We keep getting asked for a small ball screw linear module for inspection rigs, dispensing heads and little XYZ tables. Customers build the axis themselves today and lose days lining it up. I think we can sell 3,000 a year if one costs us no more than about €120 to make. We're a precision machine shop without a thread grinder, and there are two people for assembly, so keep the lining-up to a minimum.

It needs at least 120 mm of travel with 8 kg on the table, the load's centre up to 60 mm off the table's centre, at up to 300 mm/s. It should come back to a point within ±0.01 mm and run straight within 0.02 mm. Keep it within 300 mm long including the motor's mounting, 55 mm wide without sensors, and 40 mm above the machine plate. It has to stay under 1 kg, because one axis often carries the next. It lives indoors, dry, with a bit of dust, and must be greasable without taking it apart.

What it has to fit: the machine plates have M3 threads in two rows 18 mm apart, three per row at 60 mm pitch. Tools have four M3 holes, 18 mm along the travel by 16 mm across. Most customers use a NEMA 17 motor of up to 0.4 N m with a 5 x 24 mm shaft, hanging past the edge of the plate, and a coupling 19 mm across and 26 mm long. Some bring another motor with their own mounting plate, so don't lock them out. They also want three slot sensors for home and limits, which they can shift along the travel (5 mm slot, M3 holes 19 mm apart). Sooner or later somebody will drive it slowly into the end at full motor torque, and that mustn't hurt it.

The designer's answer:

**What the numbers ask for**

The load is 8 kg, or 78 N, at 60 mm from the table's centre: a moment of 4.7 N m. The motor's stall sets the thrust. With a 5 mm lead and 90 % efficiency, 2π x 0.4 N m / 5 mm x 0.9 gives about 450 N. Everything from the table to the machine plate has to take that in both directions.

The lead follows from speed and step size. At 300 mm/s a 5 mm lead turns at 3,600 rpm; a 2 mm lead would need 9,000 rpm, more than such a motor is meant for. A 10 mm lead would halve the thrust and double the travel of one motor step, from 0.025 to 0.05 mm. I take 5 mm.

**One block that is both carriage and nut**

Two round shafts with bushings are the cheapest guide. About the largest that fit are 12 mm: their 21 mm bushings leave 13 mm for the screw within the 55 mm width. The shafts are then 34 mm apart, and a load 60 mm to one side puts about 177 N on the nearer one (78 / 2 + 78 x 60 / 34). Clamped at both ends over 200 mm, it sags 0.034 mm (FL³/192EI), against 0.02 mm allowed. A bought miniature rail would be stiff enough, but it still needs a frame, and a separate nut has to be aligned with it on every unit. With two people at the bench and €120 to spend, that decides it.

So the frame is a steel U-channel, 40 wide and 14 high, with a ball track in each wall. The block between the walls is also the ball nut. Its guide tracks are ground from the nut's bore, so nut and guide are aligned before assembly.

Each side has one row of 2 mm balls. The grooves are gothic arches that touch the ball at 45 degrees, so one row carries load up, down and sideways. About 15 balls per row are loaded over the block's 33 mm. With the load offset along the rail, the worst ball sees about 30 N vertically. I estimate the guide's static rating at about 6,470 N, or some 215 N per ball, still to be tested.

**How long the rail must be**

With its caps and wipers the carriage is 46.4 mm long. On a 200 mm rail the bumper noses stand 184.4 mm apart, which leaves 138 mm between stops. The 18 mm beyond the required travel is room for the limit sensors to act.

**A screw without a thread grinder**

The screw is 8 mm across with 1.5 mm balls. The groove leaves a root of 6.65 mm. Over about 204 mm between bearings, taken as simply supported, it buckles at about 4,800 N (π²EI/L²) and whirls near 19,000 rpm. Both are far off.

The groove is hard-turned in ground bar, ordered with a hard skin 1.2 mm deep, then lapped. It is only 0.68 mm deep, so it stays inside the skin. A neck at each end lets the tool run out.

The nut has 2.5 loaded turns with 41 balls, so a stall puts about 16 N on each contact (450 / 41 / sin 45°). The balls return through a split acetal tube under the screw, held by a spring strip.

**Thrust at one end, freedom at the other**

A single deep-groove bearing would show its axial play at each reversal and spoil the ±0.01 mm. The motor end therefore has a matched pair of angular contact bearings, 6 x 17 x 6. The pair stands 0.6 mm proud of its seat, and a 3 mm steel retainer presses on it. Four M2.5 screws at 0.5 N m give about 4,000 N (T/0.2d each). The far bearing slides in its bore, so a warm screw can grow.

The bracket is held by four M3 screws in the rail's end. The thrust line lies above them, so the upper two are loaded most: about 280 N each, pivoting on the bracket's lower edge. At 1.2 N m each is preloaded to 2,000 N.

**A motor taller than the module**

A NEMA 17 face is 42 mm square. To clear the machine plate its axis would have to be 21 mm up, and its top would reach 42 mm, over the limit. The motor may hang past the plate's edge, so I put the axis at 13.5 mm. The motor's square then runs from 7.5 mm below the plate's surface to 34.5 mm above it.

A 42 mm flange cast into the bracket would hang 7.5 mm below the plate's surface for every customer, also for those with a smaller motor. The bracket has a 22 mm pilot and four M3 threads instead, and a separate adaptor, packed loose, takes the NEMA 17. The coupling passes through a 20 mm bore into an open bay, where it is clamped to the screw.

**Ends that can be hit, and sensors that can move**

A urethane bumper at each end meets the carriage's steel end plate. At stall its nose carries 450 N on 54 mm², about 8 MPa.

A slotted aluminium rail runs along one side and holds M3 nuts for three sensor brackets. A sheet-steel flag on the block passes through the sensors. Housings have seats for the rail on both sides.

**What 3,000 a year pays for**

- **Rail:** C45, cold drawn to section, tracks induction hardened. The base is ground first and the tracks are ground from it, which is where straightness comes from.
- **Block:** 16MnCr5, milled, bored, case hardened, then lapped and ground.
- **Housings:** die-cast A380, with only joint faces, seats and holes machined. Milling the bracket's bay and windows from solid would cost machine time on every unit; a die spreads over several years' output. The shape needs draft and even walls. Aluminium also helps the mass, since the steel rail alone weighs about 0.45 kg.
- **Caps, turn guides, tube halves:** moulded acetal, with channels left open so that no core is trapped.
- **Sensor rail:** extruded, because its slot is wider inside than at its mouth.
- **Rubber and sheet:** wipers and bumpers are compression moulded. Wiper plates and sensor brackets, several to a module, are stamped; the single sheet pieces are laser cut.
- **Other small pieces:** spacer and locknut are turned, retainer wires bent, and the adaptor milled from flat bar.
- **Bought:** balls, bearings, screws, nuts, circlip, grease nipple and the printed label, which the model doesn't have yet.

**Putting it together**

1. Load the nut's balls and the return tube, and clamp the tube.
2. Fit turn guides, guide balls, caps, retainer wires and wipers. Wind in the screw.
3. Slide carriage and screw into the rail.
4. Fit bearings, retainer and bumper to the bracket and screw it on loosely. Run the carriage up to it so that it centres on the nut, then tighten. The 3.4 mm holes give the play for this.
5. Add spacer and locknut, holding the screw by its flats at the far end.
6. Fit the end plate with its bumper, centred in the same way, then its bearing and circlip.
7. Fit flag and sensor rail, and stick the label for vertical use on the bracket. Pack the adaptor, sensor brackets and instructions.

**Check against the brief**

- **Travel, 120 mm:** met. It is 138 mm from plate to bumper. The carriage's screw heads brush each bumper's flank about 0.6 mm earlier, which leaves some 136 mm untouched.
- **8 kg at 60 mm:** met by calculation; the guide rating is to be tested.
- **300 mm/s:** met for the screw's whirling; the ball return at 3,600 rpm is to be tested, and the motor's torque there is the customer's to check.
- **±0.01 mm and 0.02 mm straightness:** to be tested.
- **Length, 300 mm:** met, 267.5 mm with the adaptor.
- **Width, 55 mm:** met, 46.4 mm over adaptor and sensor rail.
- **Height, 40 mm:** met, 34.5 mm at the adaptor.
- **Mass, 1 kg:** met, about 0.77 kg from volumes and densities, loose fittings included.
- **Stall into the end:** screw and housing joints have margin by calculation; the bumpers and the plastic caps behind the carriage's steel plates are to be tested.
- **Greasing in place:** met, through a nipple on the block's side.
- **Plate, tool, motor, coupling and sensor fits:** met. The rail has two rows of three M3 clearance holes, 18 mm apart at 60 mm pitch, and the block four M3 threads at 18 x 16 mm. The adaptor has the NEMA 17's 31 mm square of holes and 22 mm pilot. The 19 mm coupling passes the 20 mm bore, and its 26 mm span the 4.5 mm gap between motor shaft and screw, with 9 mm on the screw and 12.5 mm on the shaft. The sensor brackets' holes are 19 mm apart.
- **€120:** not costed. The combined block, the castings and the mouldings serve it, but pieces, bought parts and assembly have to be priced at 3,000 a year before release.

Weak spots I accept:

- The bumpers are for a slow stall, not a crash at full speed with 8 kg.
- The block's top is 20 mm up, the housings reach 25.5 and 27.5 mm, and the motor and sensor brackets 34.5 mm, so a tool plate that overhangs them needs a riser.
- The wipers keep out dust, not liquid or grit.
- The nut loses its balls if it is run off the screw.

One I don't accept: the screw can be driven backward, and a motor's holding torque goes with the power, so on a vertical axis the load would drop onto whatever is below. I therefore release the module for vertical use only with a motor whose brake closes without power. The 8 kg turn the screw with up to 0.062 N m (78 N x 5 mm / 2π), and I ask for a brake of at least 0.2 N m, some three times that. The motor is the customer's, and so is its brake. A label on top of the bracket, next to the motor, states the condition. The instructions repeat it, and say to run the load down to the lower stop before anyone loosens the motor or coupling.

design.py (build123d, millimetres) builds the pieces and their assembly, and ends with product, the parts list, where each made piece names the folder of its shop programs. Its other words: bodies: what moves as one, the first standing still; joins: how the copies of a body hold; joints: a tree, each at 0 in the pose drawn; flexible: thin and springy; stops: copies that meet at the end of a range; couples: gears, screws, belts and cables; order: each copy with the way it comes from, and how far; show: about six seconds of the product at work; stands: false if it is held, hung or bolted down; mounted: what a wall, door or bench holds; beside: lies by the product; part_of: the larger machine; carries: the load of its use; yearly: how many are made in a year; spec: the ratings, loads, sizes and flows of such a product; turn: leaves its place by turning; tolerances: datums, sizes and fits that matter, by piece. Part 1 of 2:

FILE: design.py
"""Ball screw linear module, 40 wide, screw 8 x 5, stroke 136.

In the pieces x runs along the rail, y across it and z up from the base; flat end pieces are drawn in (y, z) and
stand along their own z."""
from math import atan2, cos, degrees, hypot, pi, radians, sin, sqrt, tan

from build123d import *


# Rail
RAIL_L, RAIL_W, RAIL_H = 200, 40, 14
DATUM_H, UPPER_W = 5.5, 37.4  # ground side bands, and the width above them
PAD_IN, PAD_OUT, RELIEF = 3, 14.5, 0.5  # the two ground strips that it stands on
CHANNEL_W, FLOOR, ROOT_R = 24.2, 5, 0.5
TROUGH_W, TROUGH_Z = 11.5, 3.4  # clears the return tube
BASE_PITCH, BASE_ROWS, BASE_SINK, BASE_CBORE, BASE_SEAT = 60, 18, 4, 6, 2  # ISO 4762 M3
# Each housing is centred on the nut, with the carriage run up to it, within the play of its four M3; then they are tightened to 1.2 N m.
JOINT_HOLES = [(y, z) for y in (-16, 16) for z in (3.5, 10)]
JOINT_SCREW, JOINT_THREAD = 14, 9

# Guide circuits
GUIDE_BALL, GUIDE_BALLS = 2, 38
RACE_Y, RACE_Z = 11.8, 10
RACE_R, LEAD_IN = 1.04, 2.6  # arcs of the gothic arch; coned mouths lead the balls into block and rail
RETURN_Y, RETURN_D = 8, 2.3
RACES, RETURNS = [(-RACE_Y, RACE_Z), (RACE_Y, RACE_Z)], [(-RETURN_Y, RACE_Z), (RETURN_Y, RACE_Z)]
TURN_R, TURN_Y = (RACE_Y - RETURN_Y) / 2, (RACE_Y + RETURN_Y) / 2
WIRE_D, WIRE_Y, WIRE_LEG, WIRE_R, WIRE_SINK = 0.4, 13.15, 2.3, 0.75, 0.3
WIRE_SLOT_W, WIRE_SLOT_Y = 0.8, 13.6

# Ball screw and nut circuit
AXIS_Z, SCREW_D, LEAD = 13.5, 8, 5
NUT_BALL, PITCH_R, TURNS = 1.5, 4.1, 2.5
GROOVE_R, GROOVE_FLANK = 0.82, 0.76  # the gothic arch in a plane through the axis, where the lead widens it
NUT_BALLS, TUBE_BALLS = 41, 19
NUT_BORE, POCKET_D, POCKET_DEPTH = 8.5, 10, 6
TRACK_X, PICK_UP, HELIX_SLOPE = TURNS * LEAD / 2, 1.5, LEAD / (2 * pi * PITCH_R)  # the return follows the lead angle for PICK_UP
LEG_X = TRACK_X + PICK_UP * HELIX_SLOPE
TUBE_SPAN, TUBE_SKEW = 2 * hypot(LEG_X, PITCH_R), degrees(atan2(PITCH_R, LEG_X))
TUBE_D, TUBE_SEAT, TUBE_BORE, TUBE_BEND, TUBE_Z = 3.4, 3.5, 1.85, 1.75, 5.8  # the seat keeps the halves shut and in line
TONGUE_D, TONGUE_TIP, SCOOP_R = 1.3, 1.7, 4.15  # the tongue fills the screw's groove, and starts blunt so far under the axis

# Carriage
CARRIAGE_X = 100
BLOCK_L, BLOCK_W, BLOCK_BOTTOM, BLOCK_TOP = 33, 23, 6, 20
TABLE_X, TABLE_Y, TABLE_THREAD = 18, 16, 4.5  # four M3 for the load
END_TOP, END_HOLE, END_CORNER = 19.5, 9, 1  # outline of caps, guides and wipers
CAP_HOLES, CAP_SCREW, CAP_THREAD = [(-8, 16.5), (8, 16.5)], 10, 4  # M2, locked at 0.06 N m: 14 MPa on the acetal bosses
GUIDE_T, CAP_T, WIPER_T, SHEET_T = 1, 4, 1.2, 0.5
SPOOL_W, LIP_D, WIPER_LIP, WIPER_SQUEEZE, CAP_BOSS = 3.4, 1.7, 0.8, 0.12, 4.4
PEGS, PEG_D, PEG_L, PEG_HOLE = [(-9.5, 13.3), (9.5, 13.3)], 1.45, 1.5, 1.6
CAP_POCKETS, CAP_POCKET_W = [(8, 13.3, 4.6), (4.3, 7.9, 3)], 1.8
WIPER_X = BLOCK_L / 2 + GUIDE_T + CAP_T
CARRIAGE_END = WIPER_X + WIPER_T + SHEET_T
CLAMP_L, CLAMP_W, CLAMP_CROWN, CLAMP_HOLES = 31, 5, 12.5, 26
CLAMP_T, CLAMP_BEND, CLAMP_RAMP, CLAMP_PRESS = 0.3, 1.2, 30, 0.2  # the strap is formed short of the tube, and presses it with 14 N or more
TUBE_PROUD = BLOCK_BOTTOM - TUBE_Z + TUBE_D / 2
CLAMP_RISE = TUBE_PROUD - CLAMP_PRESS
FLAG_L, FLAG_BOTTOM, FLAG_TOP, FLAG_REACH, FLAG_HOLES, FLAG_HOLE_Z = 14, 14.3, 19.8, 11, 9, 16.4
NIPPLE_X, NIPPLE_Z, NIPPLE_L, NIPPLE_THREAD, GREASE_D, GREASE_WAY = 2, 16.8, 7.5, 3, 1.6, 9.5  # its funnel stands clear of the rail's wall

# Housings
HOUSING_W, HOUSING_BOTTOM, HOUSING_TOP = 39, 0.5, 25.5
DRAFT, BAY_DRAFT, CORE_DRAFT, SHUT_OFF, CHAMFER = 1, 1.5, 2.5, 3, 0.4
PLATE_T, PLATE_FLANGE, PLATE_BOSS = 10, 6, 26
BRACKET_L, BRACKET_TOP, BRACKET_FLANGE, BRACKET_STEP = 49, 27.5, 9, 10
BAY_FROM, BAY_TO, BAY_W, BAY_FLOOR, BAY_R = 13.5, 37.2, 21, 4.7, 10.25
WINDOW_FROM, WINDOW_TO, WINDOW_TOP = 9.3, 37.6, 19.5
HEAD_SEAT_Y, HEAD_SEAT_TOP, SEAT_CUTTER = 12.8, 13.5, 5
SEAT_Z, SEAT_END = 6.2, 9.5  # milled seats of the sensor rail
CAST_WALL, POCKET_R = 2, 1  # cored pockets in the end faces
PLATE_POCKET, PLATE_RIB, PLATE_POCKET_DEPTH = (22, 19), 8, 6
JOINT_POCKETS, JOINT_POCKET_DEPTH = [(11.8, 13.5, 3.2, 7), (12, 22.5, 10, 2.6), (9.5, 3.7, 6.5, 2.8)], 6.5  # y, z, width, height
MOTOR_POCKET, MOTOR_POCKET_Y, MOTOR_POCKET_DEPTH = (4, 21), 15, 8
EJECTOR_D, EJECTOR_DEPTH = 6, 0.3
EJECTORS = [(x, y) for x in (4.5, 43.5) for y in (-14.5, 14.5)] + [(24, 0)]
PILOT_D, PILOT_DEPTH, COUPLING_BORE, MOTOR_PCD, MOTOR_THREAD = 22, 3, 20, 29, 6  # pilot and 4 x M3 for the motor adaptor

# Bearings and stops
FIXED, SUPPORT = (6, 17, 6), (5, 13, 4)  # bore, outside, width: a pair of 706 at 40 degrees, 2900 N of static thrust by ISO 76, and one 695
PROUD, SHOULDER_D = 0.6, 13.5  # the retainer clamps the outer rings, also if each is 0.25 narrow
SEAT_DEPTH = 2 * FIXED[2] - PROUD
FIXED_X, SUPPORT_X, PLATE_WEB = RAIL_L - PROUD, -7, 2
RETAINER_T, RETAINER_W, RETAINER_H, RETAINER_CORNER, RETAINER_CLEAR = 3, 23.6, 16.4, 1.5, 2.7
RETAINER_SCREW, RETAINER_THREAD = 8, 5.6  # M2.5, tightened to 0.5 N m: the four clamp with 4000 N
RETAINER_HOLES = [(y, AXIS_Z + z) for y in (-9.2, 9.2) for z in (-5.6, 5.6)]
SPACER_D, SPACER_BORE, SPACER_L = 9, 6.1, 3
LOCKNUT_L, LOCKNUT_FLATS, LOCKNUT_PITCH = 5, 12, 0.75  # a deep socket reaches it through the motor flange; 2.5 N m
SPACER_X = FIXED_X + 2 * FIXED[2]
LOCKNUT_X = SPACER_X + SPACER_L
BUMPER_L, BUMPER_FOOT, BUMPER_NOSE, BUMPER_MOUTH = 6, 16, 13, 10  # urethane, 90 Shore A
BUMPER_HOLE, BUMPER_SPIGOT, BUMPER_SQUEEZE, BUMPER_BORE = 11, 1.8, 0.6, 9.8  # pressed in, the spigot's bore still clears the screw's collar
TIP_X, LAND_X, LAND_END, COLLAR_X, THREAD_X, DRIVE_X, DRIVE_END = -9, 4.5, 192, 197.4, 213, 220, 229  # the wipers stay on the land
GROOVE_START = (CARRIAGE_X - TRACK_X) % LEAD - LEAD
NECK_D, DRIVE_D, CENTRE_DEPTH = 6.4, 5, 1.5  # for a coupling 19 x 26, clamped to the motor first and passed through the flange
NECK_FLATS, FLATS_X, FLATS_CUTTER = 5.5, (-1.5, 2.5), 3  # a spanner holds the screw here against the locknut
CLIP_GROOVE, CLIP_SLOT, CLIP_T = 4.8, 0.7, 0.6  # DIN 471, 5 x 0.6

# Sensor rail
SENSOR_Y, SENSOR_Z, SENSOR_W, SENSOR_H, SENSOR_WALL = 18.8, 6.5, 7.6, 6.6, 0.9
SLOT_Z, SENSOR_TOP = SENSOR_Z + SENSOR_W / 2, SENSOR_Z + SENSOR_W
SENSOR_MOUTH, SENSOR_FOOT = 3.3, 1.5  # the slot, 5.8 wide, takes ISO 4032 M3 nuts and keeps them from turning
TAB_L, TAB_TOP, SENSOR_SCREW_Z = 12, 20.5, 18  # the foot is cut back to two tabs to clear flag and sensors
SENSOR_FROM, SENSOR_TO = -PLATE_FLANGE, RAIL_L + BRACKET_FLANGE
SENSOR_SCREWS = (SENSOR_FROM + PLATE_FLANGE / 2, SENSOR_TO - PLATE_FLANGE / 2)
SMALL_SCREW, SMALL_THREAD = 6, 5.3  # M2.5

# Fittings that are packed loose, and put on with motor and sensors
KIT_X, KIT_Y, KIT_PITCH = 45, 52, 20
ADAPTOR_W, ADAPTOR_T, ADAPTOR_CORNER, ADAPTOR_SPIGOT, ADAPTOR_SCREW = 42, 8.5, 4, 2.5, 10  # a shaft 5 x 24 ends 4.5 short of the screw
NEMA_SQUARE, NEMA_RECESS = 31, 2.5  # NEMA 17, with the 22 pilot
CBORE_D, ADAPTOR_CBORE, NEMA_CBORE = 5.8, 3.3, 6  # the motor's M3 x 6 are dropped in before the adaptor goes on
HOLDER_T, HOLDER_FOOT, HOLDER_SCREW, HOLDER_SCREW_X = 1.2, 11, 5, 7  # three sensor brackets: home and two limits
HOLDER_FROM, HOLDER_TO, HOLDER_H = 2.5, 12, 27  # the web, outward from the sensor rail's face, and twice its rise above the fork's centre
# Slot sensor of the EE-SX670 pattern: fork 13.4 wide, slot 5 x 9, holes 13.8 behind its tips. It points inward, with its lower arm
# over the sensor rail, and takes FORK_BITE of the flag, which runs 0.8 above that arm and 2 past the beam.
FORK_W, FORK_HOLES, FORK_L, FORK_BITE = 13.4, 19, 13.8, 4.3
FORK_Z, FORK_OUT = SENSOR_TOP + 0.2 + FORK_W / 2, BLOCK_W / 2 + FLAG_REACH - FORK_BITE + FORK_L - SENSOR_Y - SENSOR_H

PITCH = {2: 0.4, 2.5: 0.45, 3: 0.5}
CLEAR = {2: 2.4, 2.5: 2.9, 3: 3.4}
UP, DOWN = (Align.CENTER, Align.CENTER, Align.MIN), (Align.CENTER, Align.CENTER, Align.MAX)


def slope(angle):
    return tan(radians(angle))


def end_face(x, way):
    """A face across the rail, looking along way; the sign of its y follows way."""
    return Plane(origin=(x, 0, 0), x_dir=(0, way, 0), z_dir=(way, 0, 0))


def side_face(y):
    """A face along the rail, looking outward."""
    return Plane(origin=(0, y, 0), x_dir=(1, 0, 0), z_dir=(0, y, 0))


def blind_hole(d, depth):
    Cylinder(d / 2, depth, align=DOWN, mode=Mode.SUBTRACT)
    with Locations((0, 0, -depth)):
        Cone(0, d / 2, 0.3 * d, align=DOWN, mode=Mode.SUBTRACT)


def drill_depth(size, thread):
    return thread + 2 * PITCH[size]


def tapped_hole(size, thread):
    Cylinder(size / 2, thread, align=DOWN, mode=Mode.SUBTRACT)
    blind_hole(size - PITCH[size], drill_depth(size, thread))


def countersink(d):
    Cone(0, d / 2, d / 2, align=DOWN, mode=Mode.SUBTRACT)


def seat(d, depth):
    """A bore with a lead-in."""
    Cylinder(d / 2, depth, align=DOWN, mode=Mode.SUBTRACT)
    Cone(d / 2 - CHAMFER, d / 2 + CHAMFER, 2 * CHAMFER, align=DOWN, mode=Mode.SUBTRACT)


def core_out(pockets, depth):
    """Drafted pockets with rounded floors, which keep the walls even."""
    for face in pockets.sketch.faces():
        core = extrude(face, -depth, taper=CORE_DRAFT, mode=Mode.PRIVATE)
        floor = core.faces().sort_by(Axis(face.center(), face.normal_at()))[0]
        add(core.fillet(ROOT_R, floor.edges()), mode=Mode.SUBTRACT)


def gothic_arch(flank, radius):
    """Four arcs round a ball: they touch it at 45 degrees, flank from its centre, and leave it no play."""
    shift = (radius - flank) / sqrt(2)
    tip = sqrt(radius**2 - shift**2) - shift
    tips = [(tip, 0), (0, -tip), (-tip, 0), (0, tip)]
    with BuildSketch() as arch:
        with BuildLine():
            for start, end in zip(tips, tips[1:] + tips[:1]):
                RadiusArc(start, end, radius)
        make_face()
    return arch.sketch


def ball_groove(start, turns, form=None):
    """Turns of the right-hand groove about the x axis, which crosses +y at start."""
    path = Helix(LEAD, LEAD, PITCH_R, mode=Mode.PRIVATE)
    with BuildSketch(Plane.XZ, mode=Mode.PRIVATE) as section:
        with Locations((PITCH_R, 0)):
            add(form or gothic_arch(GROOVE_FLANK, GROOVE_R))
    turn = sweep(section.sketch, path, is_frenet=True, mode=Mode.PRIVATE)
    return [end_face(start + i * LEAD, 1).location * turn for i in range(turns)]


def rail_section(stock=0):
    """The drawn section; stock is left on the faces that are ground."""
    side, upper, inner = RAIL_W / 2 + stock, UPPER_W / 2, CHANNEL_W / 2
    with BuildSketch() as section:
        Polygon((0, RELIEF), (PAD_IN, RELIEF), (PAD_IN + 0.2, -stock), (PAD_OUT - 0.2, -stock), (PAD_OUT, RELIEF),
                (side - 0.5, RELIEF), (side, RELIEF + 0.5), (side, DATUM_H), (upper, DATUM_H + 1),
                (upper, RAIL_H - 0.5), (upper - 0.5, RAIL_H), (inner + 0.5, RAIL_H), (inner, RAIL_H - 0.5), (inner, FLOOR),
                (TROUGH_W / 2, FLOOR), (TROUGH_W / 2 - FLOOR + TROUGH_Z, TROUGH_Z), (0, TROUGH_Z), align=None)
        fillet(section.vertices().sort_by_distance((inner, FLOOR))[0], ROOT_R)
        with Locations((RACE_Y, RACE_Z)):
            add(gothic_arch(GUIDE_BALL / 2 - stock, RACE_R - stock), mode=Mode.SUBTRACT)
            Rectangle(2 * (WIRE_SLOT_Y - RACE_Y), WIRE_SLOT_W, mode=Mode.SUBTRACT)
        mirror(about=Plane.YZ)
    return section.sketch


def make_rail():
    with BuildPart() as rail:
        with BuildSketch(Plane.YZ):
            add(rail_section())
        extrude(amount=RAIL_L)
        with Locations((RAIL_L / 2, 0, RAIL_H)), GridLocations(BASE_PITCH, BASE_ROWS, 3, 2):
            CounterBoreHole(CLEAR[3] / 2, BASE_CBORE / 2, RAIL_H - BASE_SEAT)
        with Locations(Location((RAIL_L / 2, 0, 0), (180, 0, 0))), GridLocations(BASE_PITCH, BASE_ROWS, 3, 2):
            countersink(BASE_SINK)
        with Locations(end_face(0, -1), end_face(RAIL_L, 1)):
            with Locations(*JOINT_HOLES):
                tapped_hole(3, JOINT_THREAD)
            with Locations(*RACES):
                countersink(LEAD_IN)
    return rail.part


def make_block():
    grooves = [Pos(0, 0, AXIS_Z) * turn for turn in ball_groove(-TRACK_X - 2 * LEAD, 6)]
    with BuildPart() as block:
        with BuildSketch(Plane.YZ):
            with Locations((0, (BLOCK_BOTTOM + BLOCK_TOP) / 2)):
                Rectangle(BLOCK_W, BLOCK_TOP - BLOCK_BOTTOM)
            with Locations(*RACES):
                add(gothic_arch(GUIDE_BALL / 2, RACE_R), mode=Mode.SUBTRACT)
            for d, places in ((NUT_BORE, [(0, AXIS_Z)]), (RETURN_D, RETURNS)):
                with Locations(*places):
                    Circle(d / 2, mode=Mode.SUBTRACT)
        extrude(amount=BLOCK_L / 2, both=True)
        with Locations(end_face(-BLOCK_L / 2, -1), end_face(BLOCK_L / 2, 1)):
            with Locations((0, AXIS_Z)):  # grease pockets
                Cylinder(POCKET_D / 2, POCKET_DEPTH, align=DOWN, mode=Mode.SUBTRACT)
            with Locations(*CAP_HOLES):
                tapped_hole(2, CAP_THREAD)
            with Locations(*PEGS):
                blind_hole(PEG_HOLE, PEG_L + 0.5)
            with Locations(*RACES, *RETURNS):
                Cone(0, LEAD_IN / 2, LEAD_IN / 2 / slope(30), align=DOWN, mode=Mode.SUBTRACT)
        add(grooves, mode=Mode.SUBTRACT)
        with BuildSketch(Plane.XY.offset(BLOCK_BOTTOM)):  # seat of the return tube
            SlotCenterToCenter(TUBE_SPAN, TUBE_SEAT, rotation=-TUBE_SKEW)
        extrude(amount=TUBE_D - TUBE_PROUD, mode=Mode.SUBTRACT)
        fillet(block.edges(Select.LAST).group_by(Axis.Z)[-1], ROOT_R)
        with Locations((-LEG_X, PITCH_R, AXIS_Z), (LEG_X, -PITCH_R, AXIS_Z)):
            Cylinder(TUBE_SEAT / 2, AXIS_Z, align=DOWN, mode=Mode.SUBTRACT)
        with Locations((0, 0, AXIS_Z)), GridLocations(CLAMP_HOLES, 0, 2, 1):  # M2, through to the pockets
            Cylinder(1, AXIS_Z, align=DOWN, mode=Mode.SUBTRACT)
        with Locations((0, 0, BLOCK_TOP)), GridLocations(TABLE_X, TABLE_Y, 2, 2):
            tapped_hole(3, TABLE_THREAD)
        with Locations(side_face(-BLOCK_W / 2)), Locations((0, FLAG_HOLE_Z)), GridLocations(FLAG_HOLES, 0, 2, 1):
            tapped_hole(2, CAP_THREAD)
        with Locations(side_face(BLOCK_W / 2)), Locations((NIPPLE_X, -NIPPLE_Z)):
            tapped_hole(3, NIPPLE_THREAD + 1)
            blind_hole(GREASE_D, GREASE_WAY)
    return block.part


def make_screw():
    steps = [(SUPPORT[0], TIP_X), (CLIP_GROOVE, SUPPORT_X - CLIP_SLOT), (SUPPORT[0], SUPPORT_X), (NECK_D, SUPPORT_X + SUPPORT[2]),
             (SCREW_D, LAND_X), (NECK_D, LAND_END), (SCREW_D, COLLAR_X), (FIXED[0], FIXED_X), (DRIVE_D, DRIVE_X), (0, DRIVE_END)]
    grooves = ball_groove(GROOVE_START, int((LAND_END - GROOVE_START) / LEAD) + 1)
    with BuildPart() as screw:
        with BuildSketch() as section:
            for (d, start), (_, end) in zip(steps, steps[1:]):
                with Locations((start, 0)):
                    Rectangle(end - start, d / 2, align=Align.MIN)
            for x, d in ((TIP_X, SUPPORT[0]), (LAND_X, SCREW_D), (DRIVE_X, FIXED[0]), (DRIVE_END, DRIVE_D)):
                chamfer(section.vertices().sort_by_distance((x, d / 2))[0], CHAMFER)
        revolve(axis=Axis.X)
        with Locations(end_face(TIP_X, -1), end_face(DRIVE_END, 1)):  # 60 degree centre holes
            Cone(0, CENTRE_DEPTH * slope(30), CENTRE_DEPTH, align=DOWN, mode=Mode.SUBTRACT)
        with BuildSketch(), Locations((sum(FLATS_X) / 2, 0)), GridLocations(0, NECK_FLATS + FLATS_CUTTER, 1, 2):
            SlotCenterToCenter(FLATS_X[1] - FLATS_X[0], FLATS_CUTTER)
        extrude(amount=NECK_D, both=True, mode=Mode.SUBTRACT)
        add(grooves, mode=Mode.SUBTRACT)
    return screw.part


TUBE_FRAME = Rot(0, 0, -TUBE_SKEW) * Rot(90, 0, 0)  # the tube's split plane, about the screw's axis


def tube_path(*mouth):
    """From the mouth down one leg, under the screw and up the other leg."""
    leg = [*mouth, (-LEG_X, PITCH_R, TUBE_Z - AXIS_Z)]
    with BuildLine() as path:
        FilletPolyline(*leg, *[(-x, -y, z) for x, y, z in leg[::-1]], radius=TUBE_BEND)
    return path.wire()


def ball_path(above=0):
    """It leaves the groove along the helix's tangent, level with the screw's axis."""
    return tube_path((above * HELIX_SLOPE - TRACK_X, PITCH_R, above), (-LEG_X, PITCH_R, -PICK_UP))


def tube_sweep(d, path):
    with BuildPart() as rod:
        with BuildSketch(Plane(path @ 0, z_dir=path % 0)):
            Circle(d / 2)
        sweep(path=path)
    return TUBE_FRAME.inverse() * rod.part


def tube_outside():
    return tube_sweep(TUBE_D, tube_path((-LEG_X, PITCH_R, 0)))


def tube_bore():
    return tube_sweep(TUBE_BORE, ball_path(0.5))


def screw_room():
    """What the screw takes from the tube: all but the tongue that reaches into its groove."""
    rib = ball_groove(-TRACK_X - LEAD, 1, Circle(TONGUE_D / 2))[0]
    tongue = rib.split(Plane.XY.offset(-TONGUE_TIP), Keep.BOTTOM)
    with BuildPart() as room:
        Cylinder(SCOOP_R, 2 * TUBE_SPAN, rotation=(0, 90, 0))
        add(tongue, mode=Mode.SUBTRACT)
    return TUBE_FRAME.inverse() * room.part


def make_tube_half():
    outside, hollows = tube_outside(), [tube_bore(), screw_room()]
    with BuildPart() as half:
        add(outside)
        add(hollows, mode=Mode.SUBTRACT)
        split(bisect_by=Plane.XY)
    return half.part


def make_tube_clamp():
    foot, crown = CLAMP_CROWN / 2 + CLAMP_RISE / slope(CLAMP_RAMP), CLAMP_CROWN / 2
    with BuildPart() as clamp:
        with BuildSketch(Plane.XZ.offset(-CLAMP_W / 2)):
            with BuildLine():
                FilletPolyline((-CLAMP_L / 2, 0), (-foot, 0), (-crown, CLAMP_RISE), (crown, CLAMP_RISE), (foot, 0), (CLAMP_L / 2, 0),
                               radius=CLAMP_BEND + CLAMP_T / 2)
                offset(amount=CLAMP_T / 2, kind=Kind.INTERSECTION)
            make_face()
        extrude(amount=CLAMP_W)
        Box(CLAMP_L, CLAMP_W, CLAMP_L, mode=Mode.INTERSECT)
        with GridLocations(CLAMP_HOLES, 0, 2, 1):
            Hole(CLEAR[2] / 2)
    return clamp.part


def end_outline(hole=END_HOLE, screw_hole=CLEAR[2]):
    with BuildSketch() as outline:
        with Locations((0, (BLOCK_BOTTOM + END_TOP) / 2)):
            RectangleRounded(BLOCK_W, END_TOP - BLOCK_BOTTOM, END_CORNER)
        with Locations((0, AXIS_Z)):
            Circle(hole / 2, mode=Mode.SUBTRACT)
        with Locations(*CAP_HOLES):
            Circle(screw_hole / 2, mode=Mode.SUBTRACT)
    return outline.sketch


TURN_PLACES = [Location((y, RACE_Z, 0), (90, 0, 0)) for y in (-TURN_Y, TURN_Y)]


def make_turn_guide():
    with BuildPart() as guide:
        with Locations(*TURN_PLACES):  # half spools: the inside of each turn
            Cylinder(TURN_R - 0.05, SPOOL_W)
            Torus(TURN_R, RETURN_D / 2, mode=Mode.SUBTRACT)
        with Locations((0, RACE_Z)):
            Box(BLOCK_W, SPOOL_W, TURN_R, align=UP, mode=Mode.INTERSECT)
        with BuildSketch():
            add(end_outline())
            with Locations(*RACES, *RETURNS):
                Circle(RETURN_D / 2, mode=Mode.SUBTRACT)
        extrude(amount=-GUIDE_T)
        with Locations((0, 0, -GUIDE_T)), Locations(*PEGS):  # they line the turns up with the block; the cap sits on the spools
            Cylinder(PEG_D / 2, PEG_L, align=DOWN)
        chamfer(guide.edges().group_by(Axis.Z)[0], 0.3)
    return guide.part


def make_return_cap():
    with BuildPart() as cap:
        with BuildSketch(Plane.XY.offset(CAP_T)), Locations((0, (BLOCK_BOTTOM + END_TOP) / 2)):
            RectangleRounded(BLOCK_W, END_TOP - BLOCK_BOTTOM, END_CORNER)
        extrude(amount=-CAP_T, taper=DRAFT)
        lean = CAP_T * slope(DRAFT)
        with Locations(*RACES):  # lips that scoop the balls out of the rail's raceways
            Cone(LIP_D / 2 - lean, LIP_D / 2, CAP_T, align=UP)
        for d, places in ((END_HOLE, [(0, AXIS_Z)]), (CLEAR[2], CAP_HOLES)):
            with Locations(*places):
                Cone(d / 2 + lean, d / 2, CAP_T, align=UP, mode=Mode.SUBTRACT)
        with Locations(*TURN_PLACES):
            Cylinder(TURN_R + 0.05, SPOOL_W + 0.1, mode=Mode.SUBTRACT)
            Torus(TURN_R, RETURN_D / 2, mode=Mode.SUBTRACT)
        with Locations((0, RACE_Z)):  # grease channel from the screw to both turns
            Box(2 * TURN_Y, 1.5, 0.5, align=UP, mode=Mode.SUBTRACT)
        with Locations((0, RACE_Z, CAP_T)), GridLocations(2 * WIRE_Y, 0, 2, 1):  # beds of the retainer wires
            Box(2 * WIRE_LEG + 0.2, WIRE_D + 0.1, WIRE_SINK, align=DOWN, mode=Mode.SUBTRACT)
        with BuildSketch(Plane.XY.offset(CAP_T)) as pockets:
            for y, z, length in CAP_POCKETS:
                with Locations((-y, z), (y, z)):
                    RectangleRounded(length, CAP_POCKET_W, 0.8)
        core_out(pockets, CAP_T - GUIDE_T)
        with Locations((0, 0, CAP_T)), Locations(*CAP_HOLES):  # bosses through the wiper, so that the screws don't clamp rubber
            Cylinder(CAP_BOSS / 2, WIPER_T, align=UP)
            Cylinder(CLEAR[2] / 2, WIPER_T, align=UP, mode=Mode.SUBTRACT)
    return cap.part


def make_wiper():
    lip = SCREW_D / 2 - WIPER_SQUEEZE
    tooth = end_face(WIPER_X, 1).location.inverse() * Pos(0, 0, AXIS_Z) * ball_groove(WIPER_X - (WIPER_X + TRACK_X) % LEAD, 1)[0]
    with BuildPart() as wiper:
        extrude(end_outline(2 * lip, CAP_BOSS + 0.2), WIPER_T)
        with Locations((0, AXIS_Z)):  # thin lip round the screw
            Cone(lip + WIPER_LIP, lip, WIPER_LIP, align=UP, mode=Mode.SUBTRACT)
        add(tooth)  # it runs in the ball groove
        Box(BLOCK_W, 2 * END_TOP, WIPER_T, align=UP, mode=Mode.INTERSECT)
        with Locations(*RACES):  # lips that sweep the raceways
            Cone(LIP_D / 2, GUIDE_BALL / 2 + WIPER_SQUEEZE, WIPER_T, align=UP)
    return wiper.part


def make_wiper_plate():
    with BuildPart() as plate:
        extrude(end_outline(), SHEET_T)
    return plate.part


WIRE_X = WIPER_X - WIRE_SINK + WIRE_D / 2


def make_ball_retainer():
    with BuildPart() as wire:
        with BuildLine():
            FilletPolyline((-WIRE_X, -WIRE_LEG), (-WIRE_X, 0), (WIRE_X, 0), (WIRE_X, -WIRE_LEG), radius=WIRE_R)
        with BuildSketch(Plane.XZ.offset(WIRE_LEG)), Locations((-WIRE_X, 0)):
            Circle(WIRE_D / 2)
        sweep()
    return wire.part


def make_flag():
    with BuildPart() as flag:
        with BuildSketch(Plane.YZ) as section:
            Polygon((0, FLAG_BOTTOM), (0, FLAG_TOP), (-FLAG_REACH, FLAG_TOP), (-FLAG_REACH, FLAG_TOP - SHEET_T),
                    (-SHEET_T, FLAG_TOP - SHEET_T), (-SHEET_T, FLAG_BOTTOM), align=None)
            fillet(section.vertices().sort_by_distance((0, FLAG_TOP))[1], SHEET_T)
            fillet(section.vertices().sort_by_distance((0, FLAG_TOP))[0], 2 * SHEET_T)
        extrude(amount=FLAG_L / 2, both=True)
        with Locations(Plane.XZ), Locations((0, FLAG_HOLE_Z)), GridLocations(FLAG_HOLES, 0, 2, 1):
            Hole(CLEAR[2] / 2)
    return flag.part


def joint_holes(depth):
    """On a housing's joint face: the screws of the rail's end."""
    with Locations(*JOINT_HOLES):
        Cylinder(CLEAR[3] / 2, depth, align=DOWN, mode=Mode.SUBTRACT)


def sensor_seats(start, end, screw_x):
    """A seat for the sensor rail on either side of a housing."""
    for y in (-SENSOR_Y, SENSOR_Y):
        with Locations(side_face(y)):
            way = -y / SENSOR_Y
            with Locations(((start + end) / 2, way * (SEAT_Z + BRACKET_TOP / 2))):
                Box(end - start, BRACKET_TOP, 1, align=UP, mode=Mode.SUBTRACT)
            with Locations((screw_x, way * SENSOR_SCREW_Z)):
                tapped_hole(2.5, SMALL_THREAD)


def end_plate_casting():
    with BuildPart() as casting:
        for width, length in ((HOUSING_W, PLATE_FLANGE), (PLATE_BOSS, PLATE_T)):
            with BuildSketch(Plane.YZ), Locations((0, (HOUSING_BOTTOM + HOUSING_TOP) / 2)):
                RectangleRounded(width, HOUSING_TOP - HOUSING_BOTTOM, 0.8)
            extrude(amount=-length, taper=DRAFT)
        with BuildSketch(end_face(-PLATE_T, -1)) as pockets, Locations((0, AXIS_Z)):  # cored out round the bearing
            Rectangle(*PLATE_POCKET)
            Circle(SUPPORT[1] / 2 + CAST_WALL, mode=Mode.SUBTRACT)
            Rectangle(PLATE_RIB, HOUSING_TOP, mode=Mode.SUBTRACT)
            fillet(pockets.vertices(), POCKET_R)
        core_out(pockets, PLATE_POCKET_DEPTH)
    return casting.part


def make_end_plate():
    with BuildPart() as plate:
        add(end_plate_casting())
        with Locations(end_face(0, 1)):
            joint_holes(PLATE_FLANGE)
        with Locations(end_face(-PLATE_T, -1)), Locations((0, AXIS_Z)):  # the support bearing floats in this bore; the web backs the bumper
            seat(SUPPORT[1], PLATE_T - PLATE_WEB)
            Hole(BUMPER_HOLE / 2)
        sensor_seats(-PLATE_FLANGE, 0, SENSOR_SCREWS[0])
    return plate.part


def shut_off():
    """The wedge on whose flanks the bay's core meets the windows' cores."""
    with BuildPart() as wedge:
        with BuildSketch(Plane.YZ):
            top = BAY_W / 2 + BRACKET_TOP * slope(SHUT_OFF)
            Polygon((-BAY_W / 2, 0), (BAY_W / 2, 0), (top, BRACKET_TOP), (-top, BRACKET_TOP), align=None)
        extrude(amount=BRACKET_L)
    return wedge.part


def window_cores(width=HOUSING_W):
    lean = (WINDOW_TOP - HOUSING_BOTTOM) * slope(CORE_DRAFT)
    with BuildPart() as cores:
        with BuildSketch(Plane.XZ) as section:
            Polygon((WINDOW_FROM, HOUSING_BOTTOM), (WINDOW_TO, HOUSING_BOTTOM), (WINDOW_TO - lean, WINDOW_TOP), (WINDOW_FROM + lean, WINDOW_TOP), align=None)
            fillet(section.vertices().group_by(Axis.Y)[-1], 1)
        extrude(amount=width / 2, both=True)
        add(shut_off(), mode=Mode.SUBTRACT)
    return cores.part


def bay_core():
    bottom = AXIS_Z - BAY_R
    lean = (BRACKET_TOP - bottom) * slope(BAY_DRAFT)
    with BuildPart() as core:
        add(shut_off())
        split(bisect_by=Plane.XY.offset(BAY_FLOOR))
        with BuildSketch(Plane.YZ), Locations((0, AXIS_Z)):  # the floor is hollowed under the coupling
            Circle(BAY_R)
        extrude(amount=BRACKET_L)
        with BuildSketch(Plane.XZ):
            Polygon((BAY_FROM, bottom), (BAY_TO, bottom), (BAY_TO + lean, BRACKET_TOP), (BAY_FROM - lean, BRACKET_TOP), align=None)
        extrude(amount=HOUSING_W, both=True, mode=Mode.INTERSECT)
        floor = core.edges().filter_by_position(Axis.Z, 0, BAY_FLOOR + 0.1)
        fillet(floor - floor.filter_by(Axis.X), ROOT_R)
    return core.part


def bracket_casting(stock=0):
    """Stock is left on the joint face and the motor face."""
    side = HOUSING_W / 2
    with BuildPart() as casting:
        with BuildSketch(Plane.YZ.offset(-stock)) as section:
            top = side - (BRACKET_TOP - HOUSING_BOTTOM) * slope(DRAFT)
            Polygon((-side, HOUSING_BOTTOM), (side, HOUSING_BOTTOM), (top, BRACKET_TOP), (-top, BRACKET_TOP), align=None)
            fillet(section.vertices().group_by(Axis.Y)[-1], 0.5)
        extrude(amount=BRACKET_L + 2 * stock)
        with BuildSketch(Plane.XZ) as step:
            Polygon((-stock, HOUSING_TOP), (BRACKET_STEP - 0.2, HOUSING_TOP), (BRACKET_STEP, BRACKET_TOP), (-stock, BRACKET_TOP), align=None)
            fillet(step.vertices().sort_by(Axis.X)[-2], ROOT_R)
        extrude(amount=side, both=True, mode=Mode.SUBTRACT)
        add([bay_core(), window_cores()], mode=Mode.SUBTRACT)
        with Locations((0, 0, HOUSING_BOTTOM)), Locations(*EJECTORS):
            Cylinder(EJECTOR_D / 2, EJECTOR_DEPTH, align=UP, mode=Mode.SUBTRACT)
        with BuildSketch(end_face(-stock, -1)) as pockets:
            for y, z, width, height in JOINT_POCKETS:
                with Locations((-y, z), (y, z)):
                    RectangleRounded(width, height, POCKET_R)
        core_out(pockets, JOINT_POCKET_DEPTH + stock)
        with BuildSketch(end_face(BRACKET_L + stock, 1)) as pockets, Locations((-MOTOR_POCKET_Y, AXIS_Z), (MOTOR_POCKET_Y, AXIS_Z)):
            RectangleRounded(*MOTOR_POCKET, POCKET_R)
        core_out(pockets, MOTOR_POCKET_DEPTH + stock)
    return casting.part


def make_motor_bracket():
    with BuildPart() as bracket:
        add(bracket_casting())
        with Locations(end_face(0, -1)):
            joint_holes(BAY_FROM)
            with Locations((0, AXIS_Z)):
                seat(FIXED[1], SEAT_DEPTH)
                Cylinder(SHOULDER_D / 2, BAY_FROM, align=DOWN, mode=Mode.SUBTRACT)
            with Locations(*RETAINER_HOLES):
                tapped_hole(2.5, RETAINER_THREAD)
        with Locations(end_face(BRACKET_L, 1)), Locations((0, AXIS_Z)):
            seat(PILOT_D, PILOT_DEPTH)
            Cylinder(COUPLING_BORE / 2, BRACKET_L - BAY_TO + ROOT_R, align=DOWN, mode=Mode.SUBTRACT)
            with PolarLocations(MOTOR_PCD / 2, 4, 45):
                tapped_hole(3, MOTOR_THREAD)
        for y in (-HEAD_SEAT_Y, HEAD_SEAT_Y):  # flat seats for the screw heads
            with BuildSketch(side_face(y)), Locations((BRACKET_FLANGE + SEAT_CUTTER / 2, 0)):
                SlotCenterToCenter(2 * HEAD_SEAT_TOP, SEAT_CUTTER, rotation=90)
            extrude(amount=HOUSING_W, mode=Mode.SUBTRACT)
        sensor_seats(0, SEAT_END, SENSOR_SCREWS[1] - RAIL_L)
    return bracket.part


def sensor_section():
    """Drawn outward from the seat (x) and up from the base (y)."""
    with BuildSketch() as section:
        Polygon((0, SENSOR_Z), (SENSOR_H, SENSOR_Z), (SENSOR_H, SENSOR_TOP), (SENSOR_FOOT, SENSOR_TOP), (SENSOR_FOOT, TAB_TOP), (0, TAB_TOP), align=None)
        with Locations((SENSOR_FOOT, SLOT_Z)):
            Rectangle(SENSOR_H - SENSOR_FOOT - SENSOR_WALL, SENSOR_W - 2 * SENSOR_WALL, align=(Align.MIN, Align.CENTER), mode=Mode.SUBTRACT)
            Rectangle(SENSOR_H, SENSOR_MOUTH, align=(Align.MIN, Align.CENTER), mode=Mode.SUBTRACT)
        fillet(section.vertices(), 0.4)
    return section.sketch


def make_sensor_rail():
    with BuildPart() as rail:
        with BuildSketch(Plane.YZ.offset(SENSOR_FROM)):
            add(sensor_section())
        extrude(amount=SENSOR_TO - SENSOR_FROM)
        with Locations((SENSOR_FROM + TAB_L, 0, SENSOR_TOP)):
            Box(SENSOR_TO - SENSOR_FROM - 2 * TAB_L, SENSOR_H, TAB_TOP, align=Align.MIN, mode=Mode.SUBTRACT)
        with Locations(Plane.XZ), Locations(*[(x, SENSOR_SCREW_Z) for x in SENSOR_SCREWS]):
            Hole(CLEAR[2.5] / 2)
    return rail.part


def make_retainer():
    with BuildPart() as plate:
        with BuildSketch():
            with Locations((0, AXIS_Z)):
                RectangleRounded(RETAINER_W, RETAINER_H, RETAINER_CORNER)
                Circle(BUMPER_HOLE / 2, mode=Mode.SUBTRACT)
            with Locations(*RETAINER_HOLES):
                Circle(RETAINER_CLEAR / 2, mode=Mode.SUBTRACT)
        extrude(amount=RETAINER_T)
    return plate.part


def make_spacer():
    with BuildPart() as spacer:
        Cylinder(SPACER_D / 2, SPACER_L, align=UP)
        Hole(SPACER_BORE / 2)
    return spacer.part


def make_locknut():
    with BuildPart() as nut:
        with BuildSketch():
            RegularPolygon(LOCKNUT_FLATS / 2, 6, major_radius=False)
        extrude(amount=LOCKNUT_L)
        Cone(LOCKNUT_FLATS / 2, LOCKNUT_FLATS / 2 + LOCKNUT_L, LOCKNUT_L, align=UP, mode=Mode.INTERSECT)
        with Locations(Rot(180, 0, 0)):
            seat(FIXED[0], LOCKNUT_L)
        with Locations(side_face(LOCKNUT_FLATS / 2)), Locations((0, -LOCKNUT_L / 2)):  # M3 for the set screw
            Cylinder(1.5, LOCKNUT_FLATS / 2, align=DOWN, mode=Mode.SUBTRACT)
    return nut.part


def make_bumper():
    spigot = (BUMPER_HOLE + BUMPER_SQUEEZE) / 2
    with BuildPart() as bumper:
        with BuildSketch(Plane.XZ):
            Polygon((BUMPER_BORE / 2, -BUMPER_SPIGOT), (spigot - 0.5, -BUMPER_SPIGOT), (spigot, 0.5 - BUMPER_SPIGOT), (spigot, 0), (BUMPER_FOOT / 2, 0),
                    (BUMPER_NOSE / 2, BUMPER_L), (BUMPER_MOUTH / 2, BUMPER_L), align=None)
        revolve(axis=Axis.Z)
    return bumper.part


def make_motor_adaptor():
    """The motor's face is z = 0; the spigot goes into the bracket."""
    with BuildPart() as adaptor:
        with BuildSketch():
            RectangleRounded(ADAPTOR_W, ADAPTOR_W, ADAPTOR_CORNER)
        extrude(amount=ADAPTOR_T)
        with Locations((0, 0, ADAPTOR_T)):
            Cylinder(PILOT_D / 2, ADAPTOR_SPIGOT, align=UP)
            with GridLocations(NEMA_SQUARE, NEMA_SQUARE, 2, 2):
                CounterBoreHole(CLEAR[3] / 2, CBORE_D / 2, NEMA_CBORE)
        Hole(COUPLING_BORE / 2)
        with Locations(Rot(180, 0, 0)):
            Cylinder(PILOT_D / 2, NEMA_RECESS, align=DOWN, mode=Mode.SUBTRACT)
            with PolarLocations(MOTOR_PCD / 2, 4, 45):
                CounterBoreHole(CLEAR[3] / 2, CBORE_D / 2, ADAPTOR_CBORE)
    return adaptor.part


def make_sensor_bracket():
    """The web lies across the rail: x outward from the sensor rail's face, y up from the base; the foot stands along z."""
    with BuildPart() as bracket:
        with BuildSketch(Plane.XZ.offset(-SLOT_Z)) as section:
            Polygon((0, 0), (HOLDER_TO, 0), (HOLDER_TO, HOLDER_T), (HOLDER_T, HOLDER_T), (HOLDER_T, HOLDER_FOOT), (0, HOLDER_FOOT), align=None)
            fillet(section.vertices().sort_by_distance((0, 0))[1], HOLDER_T)
            fillet(section.vertices().sort_by_distance((0, 0))[0], 2 * HOLDER_T)
        extrude(amount=SENSOR_W / 2, both=True)
        with BuildSketch() as web:
            top = FORK_Z + HOLDER_H / 2
            Polygon((HOLDER_FROM, SLOT_Z), (HOLDER_TO, SLOT_Z), (HOLDER_TO, top), (HOLDER_FROM, top), align=None)
            fillet(web.vertices().group_by(Axis.Y)[-1], HOLDER_T)
        extrude(amount=HOLDER_T)
        with Locations((FORK_OUT, FORK_Z, HOLDER_T)), GridLocations(0, FORK_HOLES, 1, 2):
            Hole(CLEAR[3] / 2)
        with Locations(Plane.YZ), Locations((SLOT_Z, HOLDER_SCREW_X)):
            Hole(CLEAR[3] / 2)
    return bracket.part


# Bought parts
def make_ball(d):
    with BuildPart() as ball:
        Sphere(d / 2)
    return ball.part


def make_outer_ring(bore, outside, width):
    ring_t = 0.16 * (outside - bore)
    with BuildPart() as ring:
        Cylinder(outside / 2, width, align=UP)
        Hole(bore / 2 + ring_t + 0.05)
        with Locations((0, 0, 0), (0, 0, width)):  # the shields lie below the faces
            Cylinder(outside / 2 - ring_t, 0.6, mode=Mode.SUBTRACT)
    return ring.part


def make_inner_ring(bore, outside, width):
    with BuildPart() as ring:
        Cylinder(bore / 2 + 0.16 * (outside - bore), width, align=UP)
        Hole(bore / 2)
    return ring.part


def make_cap_screw(length):  # ISO 4762 M3
    with BuildPart() as screw:
        Cylinder(2.75, 3, align=UP)
        Cylinder(1.5, length, align=DOWN)
        ends = screw.edges().filter_by(GeomType.CIRCLE).group_by(Axis.Z)
        chamfer(ends[0] + ends[-1], 0.3)
        with BuildSketch(Plane.XY.offset(3)):
            RegularPolygon(1.25, 6, major_radius=False)
        extrude(amount=-1.65, mode=Mode.SUBTRACT)
    return screw.part


def make_button_screw(length):  # ISO 7380 M2.5
    with BuildPart() as screw:
        with BuildSketch(Plane.XZ):
            with BuildLine():
                Polyline((0.95, 1.4), (0, 1.4), (0, -length), (0.95, -length), (1.25, 0.3 - length), (1.25, 0), (2.35, 0), (2.35, 0.2))
                RadiusArc((0.95, 1.4), (2.35, 0.2), 2.5)
            make_face()
        revolve(axis=Axis.Z)
        with BuildSketch(Plane.XY.offset(1.4)):
            RegularPolygon(0.75, 6, major_radius=False)
        extrude(amount=-0.9, mode=Mode.SUBTRACT)
    return screw.part


def make_pan_screw(length):  # ISO 7045 M2
    with BuildPart() as screw:
        Cylinder(2, 1.6, align=UP)
        fillet(screw.edges().sort_by(Axis.Z)[-1], 0.9)
        Cylinder(1, length, align=DOWN)
        with Locations((0, 0, 1.6)), PolarLocations(0, 2, angular_range=180):
            Box(2, 0.45, 1, align=DOWN, mode=Mode.SUBTRACT)
    return screw.part


def make_nut():  # ISO 4032 M3
    with BuildPart() as nut:
        with BuildSketch():
            RegularPolygon(2.75, 6, major_radius=False)
            Circle(1.5, mode=Mode.SUBTRACT)
        extrude(amount=2.4)
    return nut.part


def make_set_screw():  # M3 x 4; its brass tip bears at z = 0
    with BuildPart() as screw:
        with Locations((0, 0, 0.7)):
            Cylinder(1.5, 3.3, align=UP)
        chamfer(screw.edges().filter_by(GeomType.CIRCLE), 0.3)
        Cylinder(0.7, 0.7, align=UP)
        with BuildSketch(Plane.XY.offset(4)):
            RegularPolygon(0.75, 6, major_radius=False)
        extrude(amount=-1.2, mode=Mode.SUBTRACT)
    return screw.part


def make_circlip():
    inner = CLIP_GROOVE / 2
    with BuildPart() as clip:
        with BuildSketch():
            with Locations((0, 0.2)):
                Circle(inner + 0.9)
            with Locations((0, -inner - 0.6)):
                RectangleRounded(4.2, 3.2, 0.8)
                Rectangle(0.8, 4, mode=Mode.SUBTRACT)
            Circle(inner, mode=Mode.SUBTRACT)
            with Locations((-1.25, -3.7), (1.25, -3.7)):
                Circle(0.5, mode=Mode.SUBTRACT)
        extrude(amount=CLIP_T)
    return clip.part


def make_nipple():  # funnel type, for a pointed nozzle
    with BuildPart() as nipple:
        with BuildSketch():
            RegularPolygon(2, 6, major_radius=False)
        extrude(amount=NIPPLE_L)
        Cylinder(1.5, NIPPLE_THREAD, align=DOWN)
        with Locations((0, 0, NIPPLE_L)):
            countersink(3)
        Hole(0.5)
    return nipple.part


def guide_ball_places():
    """Evenly round one circuit: loaded row, turn, return bore, turn."""
    run = BLOCK_L + 2 * GUIDE_T
    loop = SlotCenterToCenter(run, 2 * TURN_R).wire()
    return sorted((Vector(0, TURN_Y, RACE_Z) + loop @ (i / GUIDE_BALLS) for i in range(GUIDE_BALLS)), key=lambda p: p.X)


def nut_ball_places():
    turns = [TURNS * (i + 0.5) / NUT_BALLS for i in range(NUT_BALLS)]
    return [(t * LEAD - TRACK_X, PITCH_R * cos(2 * pi * t), AXIS_Z + PITCH_R * sin(2 * pi * t)) for t in turns]


def copies(name, first, last=None):
    return [f"{name}-{i}" for i in (range(first, last + 1) if last else range(1, first + 1))]


if __name__ == "__main__":
    pose = Location((0, 0, RAIL_W / 2), (-90, 0, 0))
    carriage = pose * Pos(CARRIAGE_X, 0, 0)
    halves = [carriage, carriage * Rot(0, 0, 180)]

    def across(x, way=1, z=0):
        return pose * end_face(x, way).location * Pos(0, z)

    def on_ends(z):
        return [half * end_face(BLOCK_L / 2 + z, 1).location for half in halves]

    tubes = [half * Pos(0, 0, AXIS_Z) * TUBE_FRAME for half in halves]
    under = carriage * Location((0, 0, BLOCK_BOTTOM - CLAMP_T / 2), (180, 0, 0))
    sensor_side = pose * side_face(-SENSOR_Y - SENSOR_FOOT).location
    flag_side = carriage * side_face(-BLOCK_W / 2 - SHEET_T).location
    locknut = across(LOCKNUT_X, 1, AXIS_Z)
    fixed_places = [across(FIXED_X + i * FIXED[2], 1, AXIS_Z) for i in range(2)]
    fittings = [Pos(KIT_X + 45 + i * KIT_PITCH, BRACKET_TOP, 0) for i in range(3)]
    feet = [place * Pos(0, SLOT_Z, HOLDER_SCREW_X) * Rot(0, 90, 0) for place in fittings]
    guide, cap, wiper, wiper_plate = make_turn_guide(), make_return_cap(), make_wiper(), make_wiper_plate()
    tube_half, wire, bumper, sensor_bracket = make_tube_half(), make_ball_retainer(), make_bumper(), make_sensor_bracket()
    guide_ball, nut_ball = make_ball(GUIDE_BALL), make_ball(NUT_BALL)
    fixed_outer, fixed_inner = make_outer_ring(*FIXED), make_inner_ring(*FIXED)
    joint_screw, small_screw, retainer_screw = make_cap_screw(JOINT_SCREW), make_button_screw(SMALL_SCREW), make_button_screw(RETAINER_SCREW)
    long_pan, short_pan = make_pan_screw(CAP_SCREW), make_pan_screw(3)
    adaptor_screw, sensor_screw, sensor_nut = make_cap_screw(ADAPTOR_SCREW), make_cap_screw(HOLDER_SCREW), make_nut()

    assembly = Compound(children=[
        pose * make_rail(),  # Rail-1
        pose * make_end_plate(),  # End plate-1
        pose * Pos(RAIL_L, 0, 0) * make_motor_bracket(),  # Motor bracket-1
        *[across(x, way) * Pos(p) * joint_screw for x, way in ((SENSOR_FROM, -1), (SENSOR_TO, 1)) for p in JOINT_HOLES],  # Housing screw
        pose * Location((SENSOR_FROM + SENSOR_TO, -SENSOR_Y, 0), (0, 0, 180)) * make_sensor_rail(),  # Sensor rail-1
        *[sensor_side * Pos(x, SENSOR_SCREW_Z) * small_screw for x in SENSOR_SCREWS],  # Button screw
        across(FIXED_X, -1) * make_retainer(),  # Bearing retainer-1
        *[across(FIXED_X - RETAINER_T, -1) * Pos(p) * retainer_screw for p in RETAINER_HOLES],  # Retainer screw, thread lock
        *[across(x, way, AXIS_Z) * bumper for x, way in ((0, 1), (FIXED_X - RETAINER_T, -1))],  # Bumper
        *[place * fixed_outer for place in fixed_places],  # Fixed bearing outer ring
        *[place * fixed_inner for place in fixed_places],  # Fixed bearing inner ring
        across(SUPPORT_X, 1, AXIS_Z) * make_outer_ring(*SUPPORT),  # Support bearing outer ring-1
        across(SUPPORT_X, 1, AXIS_Z) * make_inner_ring(*SUPPORT),  # Support bearing inner ring-1
        across(SUPPORT_X, -1, AXIS_Z) * make_circlip(),  # Circlip-1
        pose * Pos(0, 0, AXIS_Z) * make_screw(),  # Ball screw-1
        across(SPACER_X, 1, AXIS_Z) * make_spacer(),  # Spacer-1
        locknut * make_locknut(),  # Locknut-1
        locknut * Location((0, FIXED[0] / 2, LOCKNUT_L / 2), (-90, 0, 0)) * make_set_screw(),  # Set screw-1
        carriage * make_block(),  # Block-1
        *[place * guide for place in on_ends(GUIDE_T)],  # Turn guide
        *[place * cap for place in on_ends(GUIDE_T)],  # Return cap
        *[place * wiper for place in on_ends(GUIDE_T + CAP_T)],  # Wiper
        *[place * wiper_plate for place in on_ends(GUIDE_T + CAP_T + WIPER_T)],  # Wiper plate
        *[place * Pos(p) * long_pan for place in on_ends(CARRIAGE_END - BLOCK_L / 2) for p in CAP_HOLES],  # Long pan screw, thread lock
        *[half * Pos(0, WIRE_Y, RACE_Z) * wire for half in halves],  # Ball retainer
        *[carriage * Pos(p.X, side * p.Y, p.Z) * guide_ball for p in guide_ball_places() for side in (1, -1)],  # Guide ball
        *[carriage * Pos(p) * nut_ball for p in nut_ball_places()],  # Nut ball
        *[carriage * Pos(0, 0, AXIS_Z) * Pos(ball_path() @ ((i + 0.5) / TUBE_BALLS)) * nut_ball for i in range(TUBE_BALLS)],  # Nut ball
        *[place * tube_half for place in tubes],  # Return tube half
        under * make_tube_clamp(),  # Tube clamp-1
        *[under * Pos(x, 0, CLAMP_T / 2) * short_pan for x in (-CLAMP_HOLES / 2, CLAMP_HOLES / 2)],  # Short pan screw, thread lock
        carriage * Pos(0, -BLOCK_W / 2, 0) * make_flag(),  # Flag-1
        *[flag_side * Pos(x, FLAG_HOLE_Z) * short_pan for x in (-FLAG_HOLES / 2, FLAG_HOLES / 2)],  # Short pan screw, thread lock
        carriage * side_face(BLOCK_W / 2).location * Pos(NIPPLE_X, -NIPPLE_Z) * make_nipple(),  # Grease nipple-1
        Pos(KIT_X, KIT_Y, 0) * make_motor_adaptor(),  # Motor adaptor-1
        *[Pos(KIT_X + 30, KIT_Y, 3) * place * Rot(180, 0, 0) * adaptor_screw for place in GridLocations(0, 7, 1, 4)],  # Adaptor screw
        *[place * sensor_bracket for place in fittings],  # Sensor bracket
        *[foot * Pos(0, 0, HOLDER_T) * sensor_screw for foot in feet],  # Sensor screw
        *[foot * Rot(180, 0, 0) * sensor_nut for foot in feet],  # Sensor nut
    ])

AXLE = [0, AXIS_Z, RAIL_W / 2]
LEFT, RIGHT, TOP, BASE, UPPER, LOWER = [-1, 0, 0], [1, 0, 0], [0, 1, 0], [0, -1, 0], [0, 0, 1], [0, 0, -1]
TRAVEL = [round(BUMPER_L + CARRIAGE_END - CARRIAGE_X, 2), round(FIXED_X - RETAINER_T - BUMPER_L - CARRIAGE_END - CARRIAGE_X, 2)]
ONTO_TUBE = [sin(radians(TUBE_SKEW)), 0, -cos(radians(TUBE_SKEW))]
PER_DEGREE = -LEAD / 360
RUN_OUT, IN_LINE, FLOATING = 0.015, 0.03, 0.1  # position of journals, of seats, and of the screw holes within whose play a housing is centred
STROKE, PAYLOAD, THRUST, MOTOR_TORQUE = 136, 100, 400, 400  # mm, N, N and N mm
GUIDE_RATING, SCREW_RATING = 6468, 2657  # N, static
FIXED_BEARING = {"bought": "angular contact bearing 706, 6 x 17 x 6, 40 deg, matched back to back", "material": "bearing steel 100Cr6", "finish": "ground steel"}


def made(folder, material, finish, **more):
    return {"folder": folder, "material": material, "finish": finish, **more}


def put(names, way=None, travel=15, **more):
    return {"put": [names] if isinstance(names, str) else names, **({"from": way, "travel": travel} if way else {}), **more}


def thread(male, d, pitch, start, end):
    return [{"male": male, "d": d, "pitch": pitch, "from": start, "to": end}]


def fit(at, d, size, position=IN_LINE):
    return {"at": at, "d": d, "size": size, "position": position}


def toleranced(datums, *features):
    return {"general": "ISO 2768-mK", "datums": datums, "features": list(features)}


product = {
    "name": "Ball screw linear module",
    "yearly": 3000,
    "pieces": {
        "Rail": made("rail", "steel C45", "blackened steel"),
        "Block": made("block", "case-hardening steel 16MnCr5", "ground steel"),
        "Ball screw": made("ball_screw", "hardened shaft steel", "ground steel",
                           threads=thread(True, FIXED[0], LOCKNUT_PITCH, [THREAD_X, 0, 0], [DRIVE_X, 0, 0])),
        "Motor bracket": made("motor_bracket", "aluminium A380", "#24262e paint"),
        "End plate": made("end_plate", "aluminium A380", "#24262e paint"),
        "Sensor rail": made("sensor_rail", "aluminium 6063-T6", "black anodised"),
        "Bearing retainer": made("bearing_retainer", "alloy steel 42CrMo4", "blackened steel"),
        "Spacer": made("spacer", "free-cutting steel 11SMnPb30", "blackened steel"),
        "Locknut": made("locknut", "free-cutting steel 11SMnPb30", "zinc steel",
                        threads=thread(False, FIXED[0], LOCKNUT_PITCH, [0, 0, 0], [0, 0, LOCKNUT_L])),
        "Bumper": made("bumper", "rubber PU", "black rubber"),
        "Turn guide": made("turn_guide", "acetal (POM)", "black plastic"),
        "Return cap": made("return_cap", "acetal (POM)", "black plastic"),
        "Wiper": made("wiper", "rubber NBR", "black rubber"),
        "Wiper plate": made("wiper_plate", "stainless steel 304", "stainless steel"),
        "Ball retainer": made("ball_retainer", "stainless steel 304", "stainless steel"),
        "Return tube half": made("return_tube_half", "acetal (POM)", "white plastic"),
        "Tube clamp": made("tube_clamp", "stainless spring steel 301", "stainless steel", flexible=True),
        "Flag": made("flag", "stainless steel 304", "stainless steel"),
        "Motor adaptor": made("motor_adaptor", "aluminium 6061-T6", "black anodised"),
        "Sensor bracket": made("sensor_bracket", "stainless steel 304", "stainless steel"),
        "Guide ball": {"bought": f"BALL {GUIDE_BALL}"},
        "Nut ball": {"bought": f"BALL {NUT_BALL}"},
        "Fixed bearing outer ring": {**FIXED_BEARING, "grams": 4.4},
        "Fixed bearing inner ring": {**FIXED_BEARING, "grams": 1.6},
        "Support bearing outer ring": {"bought": "BEARING 695"},
        "Support bearing inner ring": {"bought": "BEARING 695"},
